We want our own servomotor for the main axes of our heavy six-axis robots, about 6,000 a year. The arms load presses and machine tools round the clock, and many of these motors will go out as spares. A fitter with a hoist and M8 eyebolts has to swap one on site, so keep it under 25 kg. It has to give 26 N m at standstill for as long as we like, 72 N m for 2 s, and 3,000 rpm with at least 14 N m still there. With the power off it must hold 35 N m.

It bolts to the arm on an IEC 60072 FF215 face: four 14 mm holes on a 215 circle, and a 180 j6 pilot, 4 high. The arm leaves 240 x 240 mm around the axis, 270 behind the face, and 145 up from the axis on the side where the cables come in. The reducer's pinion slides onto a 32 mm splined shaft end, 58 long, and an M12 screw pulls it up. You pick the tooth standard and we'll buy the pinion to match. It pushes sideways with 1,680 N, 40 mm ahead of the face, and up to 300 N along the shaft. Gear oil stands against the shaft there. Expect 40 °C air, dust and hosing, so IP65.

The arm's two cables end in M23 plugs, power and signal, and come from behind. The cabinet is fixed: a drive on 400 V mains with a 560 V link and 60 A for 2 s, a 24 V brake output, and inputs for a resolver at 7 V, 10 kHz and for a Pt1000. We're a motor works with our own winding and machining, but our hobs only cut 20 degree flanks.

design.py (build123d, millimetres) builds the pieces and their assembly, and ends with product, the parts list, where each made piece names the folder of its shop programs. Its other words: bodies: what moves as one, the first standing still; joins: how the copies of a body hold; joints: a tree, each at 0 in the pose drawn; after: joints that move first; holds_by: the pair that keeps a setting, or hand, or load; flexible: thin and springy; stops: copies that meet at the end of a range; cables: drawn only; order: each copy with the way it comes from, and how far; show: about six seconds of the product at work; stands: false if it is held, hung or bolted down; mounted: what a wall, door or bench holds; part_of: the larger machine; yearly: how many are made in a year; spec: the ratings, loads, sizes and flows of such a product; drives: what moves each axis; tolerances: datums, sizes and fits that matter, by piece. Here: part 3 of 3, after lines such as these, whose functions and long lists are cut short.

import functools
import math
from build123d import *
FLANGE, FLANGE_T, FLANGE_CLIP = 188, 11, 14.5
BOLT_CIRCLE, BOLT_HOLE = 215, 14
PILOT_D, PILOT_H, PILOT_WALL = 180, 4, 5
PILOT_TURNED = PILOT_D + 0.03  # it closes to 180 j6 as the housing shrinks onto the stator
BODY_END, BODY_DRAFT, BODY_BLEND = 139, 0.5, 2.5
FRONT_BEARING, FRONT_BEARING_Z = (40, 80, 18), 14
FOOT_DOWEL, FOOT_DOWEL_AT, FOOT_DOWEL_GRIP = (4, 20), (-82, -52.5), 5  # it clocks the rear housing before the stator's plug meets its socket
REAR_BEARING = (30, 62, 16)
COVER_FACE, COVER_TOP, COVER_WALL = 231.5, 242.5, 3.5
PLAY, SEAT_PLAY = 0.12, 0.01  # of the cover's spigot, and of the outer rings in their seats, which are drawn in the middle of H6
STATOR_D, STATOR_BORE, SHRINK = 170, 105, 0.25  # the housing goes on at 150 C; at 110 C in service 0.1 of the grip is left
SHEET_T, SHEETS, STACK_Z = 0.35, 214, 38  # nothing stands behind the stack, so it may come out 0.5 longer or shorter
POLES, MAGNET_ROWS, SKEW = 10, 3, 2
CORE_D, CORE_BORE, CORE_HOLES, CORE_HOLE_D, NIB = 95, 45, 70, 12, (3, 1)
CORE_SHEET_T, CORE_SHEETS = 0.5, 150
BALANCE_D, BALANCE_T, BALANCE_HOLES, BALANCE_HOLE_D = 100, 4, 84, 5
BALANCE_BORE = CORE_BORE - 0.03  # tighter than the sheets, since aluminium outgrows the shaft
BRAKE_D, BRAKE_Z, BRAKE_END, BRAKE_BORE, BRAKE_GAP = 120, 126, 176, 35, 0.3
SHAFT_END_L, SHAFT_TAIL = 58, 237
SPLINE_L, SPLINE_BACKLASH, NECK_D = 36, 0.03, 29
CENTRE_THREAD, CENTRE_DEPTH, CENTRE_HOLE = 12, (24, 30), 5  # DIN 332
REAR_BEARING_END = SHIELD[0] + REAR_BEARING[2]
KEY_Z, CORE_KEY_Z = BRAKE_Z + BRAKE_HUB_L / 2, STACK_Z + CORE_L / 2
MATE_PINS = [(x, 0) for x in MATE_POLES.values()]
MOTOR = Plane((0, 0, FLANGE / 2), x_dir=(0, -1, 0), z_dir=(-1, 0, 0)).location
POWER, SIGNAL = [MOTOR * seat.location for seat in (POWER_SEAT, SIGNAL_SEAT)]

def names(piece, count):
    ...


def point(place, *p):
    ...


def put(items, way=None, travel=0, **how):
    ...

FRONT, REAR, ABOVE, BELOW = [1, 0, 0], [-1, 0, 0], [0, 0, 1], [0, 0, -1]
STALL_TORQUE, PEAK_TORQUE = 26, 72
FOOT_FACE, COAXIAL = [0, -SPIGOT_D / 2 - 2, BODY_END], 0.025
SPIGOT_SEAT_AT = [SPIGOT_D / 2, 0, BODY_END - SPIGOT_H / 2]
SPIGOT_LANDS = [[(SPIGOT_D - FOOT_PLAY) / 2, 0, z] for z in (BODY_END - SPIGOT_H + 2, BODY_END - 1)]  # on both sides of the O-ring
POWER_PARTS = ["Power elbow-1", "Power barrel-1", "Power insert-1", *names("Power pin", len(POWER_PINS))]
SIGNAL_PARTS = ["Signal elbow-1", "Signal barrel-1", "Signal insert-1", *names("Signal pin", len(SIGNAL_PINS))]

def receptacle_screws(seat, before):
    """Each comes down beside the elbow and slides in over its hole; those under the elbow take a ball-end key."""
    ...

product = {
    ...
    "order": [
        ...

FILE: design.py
        # The rear housing is wired while it is open at both ends, and takes its bearing and the brake's body in plain sight.
        {"group": "rear housing", "steps": [
            put("Rear housing-1"),
            put("Housing O-ring-1", FRONT, 10),
            put("Foot dowel-1", FRONT, 10),
            put(names("Receptacle O-ring", 2), ABOVE, 10),
            # A receptacle comes with its leads; their crimped contacts go down through the pad, and click into sockets and plug.
            put(POWER_PARTS, ABOVE, 10),
            *receptacle_screws(POWER, 0),
            put(SIGNAL_PARTS, ABOVE, 10),
            *receptacle_screws(SIGNAL, 4),
            put(["Stator socket-1", *names("Stator pin", len(MATE_PINS))], FRONT, 25),
            put(names("Socket screw", 2), FRONT, 25),  # 0.4 N m
            put("Resolver socket-1", REAR, 30),
            put("Socket screw-3", REAR, 35),
            put("Earth lug-1", REAR, 30),
            put("Earth washer-1", REAR, 30),
            put("Earth screw-1", REAR, 35),
            put(["Rear inner ring-1", "Rear outer ring-1"], FRONT, 70),
            put("Retainer-1", FRONT, 55),
            put(names("Retainer screw", 3), REAR, 45),  # 1 N m
            put(["Brake body-1", "Brake coil-1", "Brake socket-1"], FRONT, 65),
            put(names("Brake screw", 3), REAR, 60),
            put("Brake plug-1", REAR, 35),
        ]},
        {"group": "rotor", "steps": [
            put("Shaft-1"),
            put("Core key-1", ABOVE, 10),
            put("Core key-2", BELOW, 10),
            put("Balance ring-1", REAR, 210),
            *[put(f"@pack {k + 1}", REAR, 210) for k in range(MAGNET_ROWS)],
            put("Balance ring-2", REAR, 130),  # pressed home on the packs, wherever they end
            put("Band-1", in_place="wound"),  # once it has cured, the three rows are magnetised together
            put("Key-1", ABOVE, 10),
            put(["Brake hub-1", "Brake armature-1"], REAR, 115),
            # The rotor is balanced to G 2.5 with putty in the holes of its two rings; the putty is not drawn
            put(["Front inner ring-1", "Front outer ring-1"], FRONT, 95),
            put("Front circlip-1", FRONT, 75),
            # Two depths choose the shim: from the armature to the shaft's shoulder, and from the poles to the bearing's inner ring.
            put("Shim-1", REAR, 60),
            put("@rear housing", REAR, 115),  # pressed on by the bearing's inner ring
            put("Bearing spacer-1", REAR, 40),
            put(["Resolver stator-1", "Resolver winding-1", "Resolver rotor-1"], REAR, 40),
            put("Resolver nut-1", REAR, 12),
            put(names("Resolver clamp", 3), REAR, 30),
            put(names("Clamp screw", 3), REAR, 30),  # 0.35 N m; eased once more in the closed motor, to turn the resolver to zero
            put("Resolver plug-1", path=[[0, 0, -8], [-30, 0, 0]]),
            # The armature's back still lies open: with the shaft pushed rearward, a dial gauge on it reads the gap as the coil is switched.
        ]},
        {"group": "cover", "steps": [put("Cover-1"), put("Cover O-ring-1", FRONT, 10)]},
        put("Housing-1"),
        put("Stator dowel-1", REAR, 45),
        put("@stator", REAR, 125),
        put("Wave washer-1", REAR, 135),
        put("Bearing O-ring-1", REAR, 125),
        put("@rotor", REAR, 205),
        put(names("Housing screw", 4), REAR, 25),
        put("@cover", REAR, 25),
        put(names("Cover screw", 4), REAR, 20),
        put("Shaft seal-1", FRONT, 70),
        put("Rating label-1", ABOVE, 10),
        put("Warning label-1", REAR, 10),
    ],
    "show": [
        {"move": {"brake": BRAKE_GAP}, "seconds": 0.4},
        {"move": {"shaft": 1080}, "seconds": 2.5},
        {"move": {"shaft": -360}, "seconds": 2},
        {"move": {"shaft": 0}, "seconds": 1},
        {"move": {"brake": 0}, "seconds": 0.3},
    ],
    # The spigot and the bores in line with it centre the rotor in the stator; the other bands keep the shrink fits tight in the warm motor.
    "tolerances": {
        "Housing": {"datums": [FOOT_FACE, SPIGOT_SEAT_AT, [*FOOT_DOWEL_AT, BODY_END - 1]], "features": [
            {"at": SPIGOT_SEAT_AT, "size": "H6"},
            {"at": [PILOT_TURNED / 2, 0, -PILOT_H / 2], "size": "js6"},
            {"at": [STATOR_D / 2, 0, CORE_KEY_Z], "size": "H6", "position": COAXIAL},
            {"at": [(FRONT_BEARING[1] + SEAT_PLAY) / 2, 0, FRONT_BEARING_Z], "size": "JS6", "position": COAXIAL}]},
        "Rear housing": {"datums": [FOOT_FACE, SPIGOT_LANDS[0], [*FOOT_DOWEL_AT, BODY_END + 1]], "features": [
            *[{"at": land, "size": "h6"} for land in SPIGOT_LANDS],
            {"at": [(REAR_BEARING[1] + SEAT_PLAY) / 2, 0, REAR_BEARING_END - 2], "size": "JS6", "position": COAXIAL}]},
        "Stator sheet": {"features": [{"at": [(STATOR_D + SHRINK) / 2, 0, SHEET_T / 2], "size": [-0.06, 0.06]}]},
        "Rotor sheet": {"features": [{"at": [CORE_BORE / 2, 0, CORE_SHEET_T / 2], "size": [-0.04, 0.04]}]},
        "Balance ring": {"features": [{"at": [BALANCE_BORE / 2, 0, BALANCE_T / 2], "size": [-0.01, 0.01]}]},
    },
    "spec": {
        "size": [SHAFT_END_L + COVER_TOP, FLANGE, None], "grams": 21800, "volts": 400, "ip": 65,
        "mates": [["Housing-1", f"PCD {BOLT_CIRCLE}"], ["Shaft-1", f"M{CENTRE_THREAD}"], ["Rear housing-1", "M8"]],
        "loads": [{"on": "Shaft-1", "newtons": 1680, "way": [0, 0, -1], "at": point(MOTOR, 0, 0, SPLINE_L / 2 - SHAFT_END_L)},
                  {"joint": "shaft", "newton_metres": PEAK_TORQUE}],
    },
}
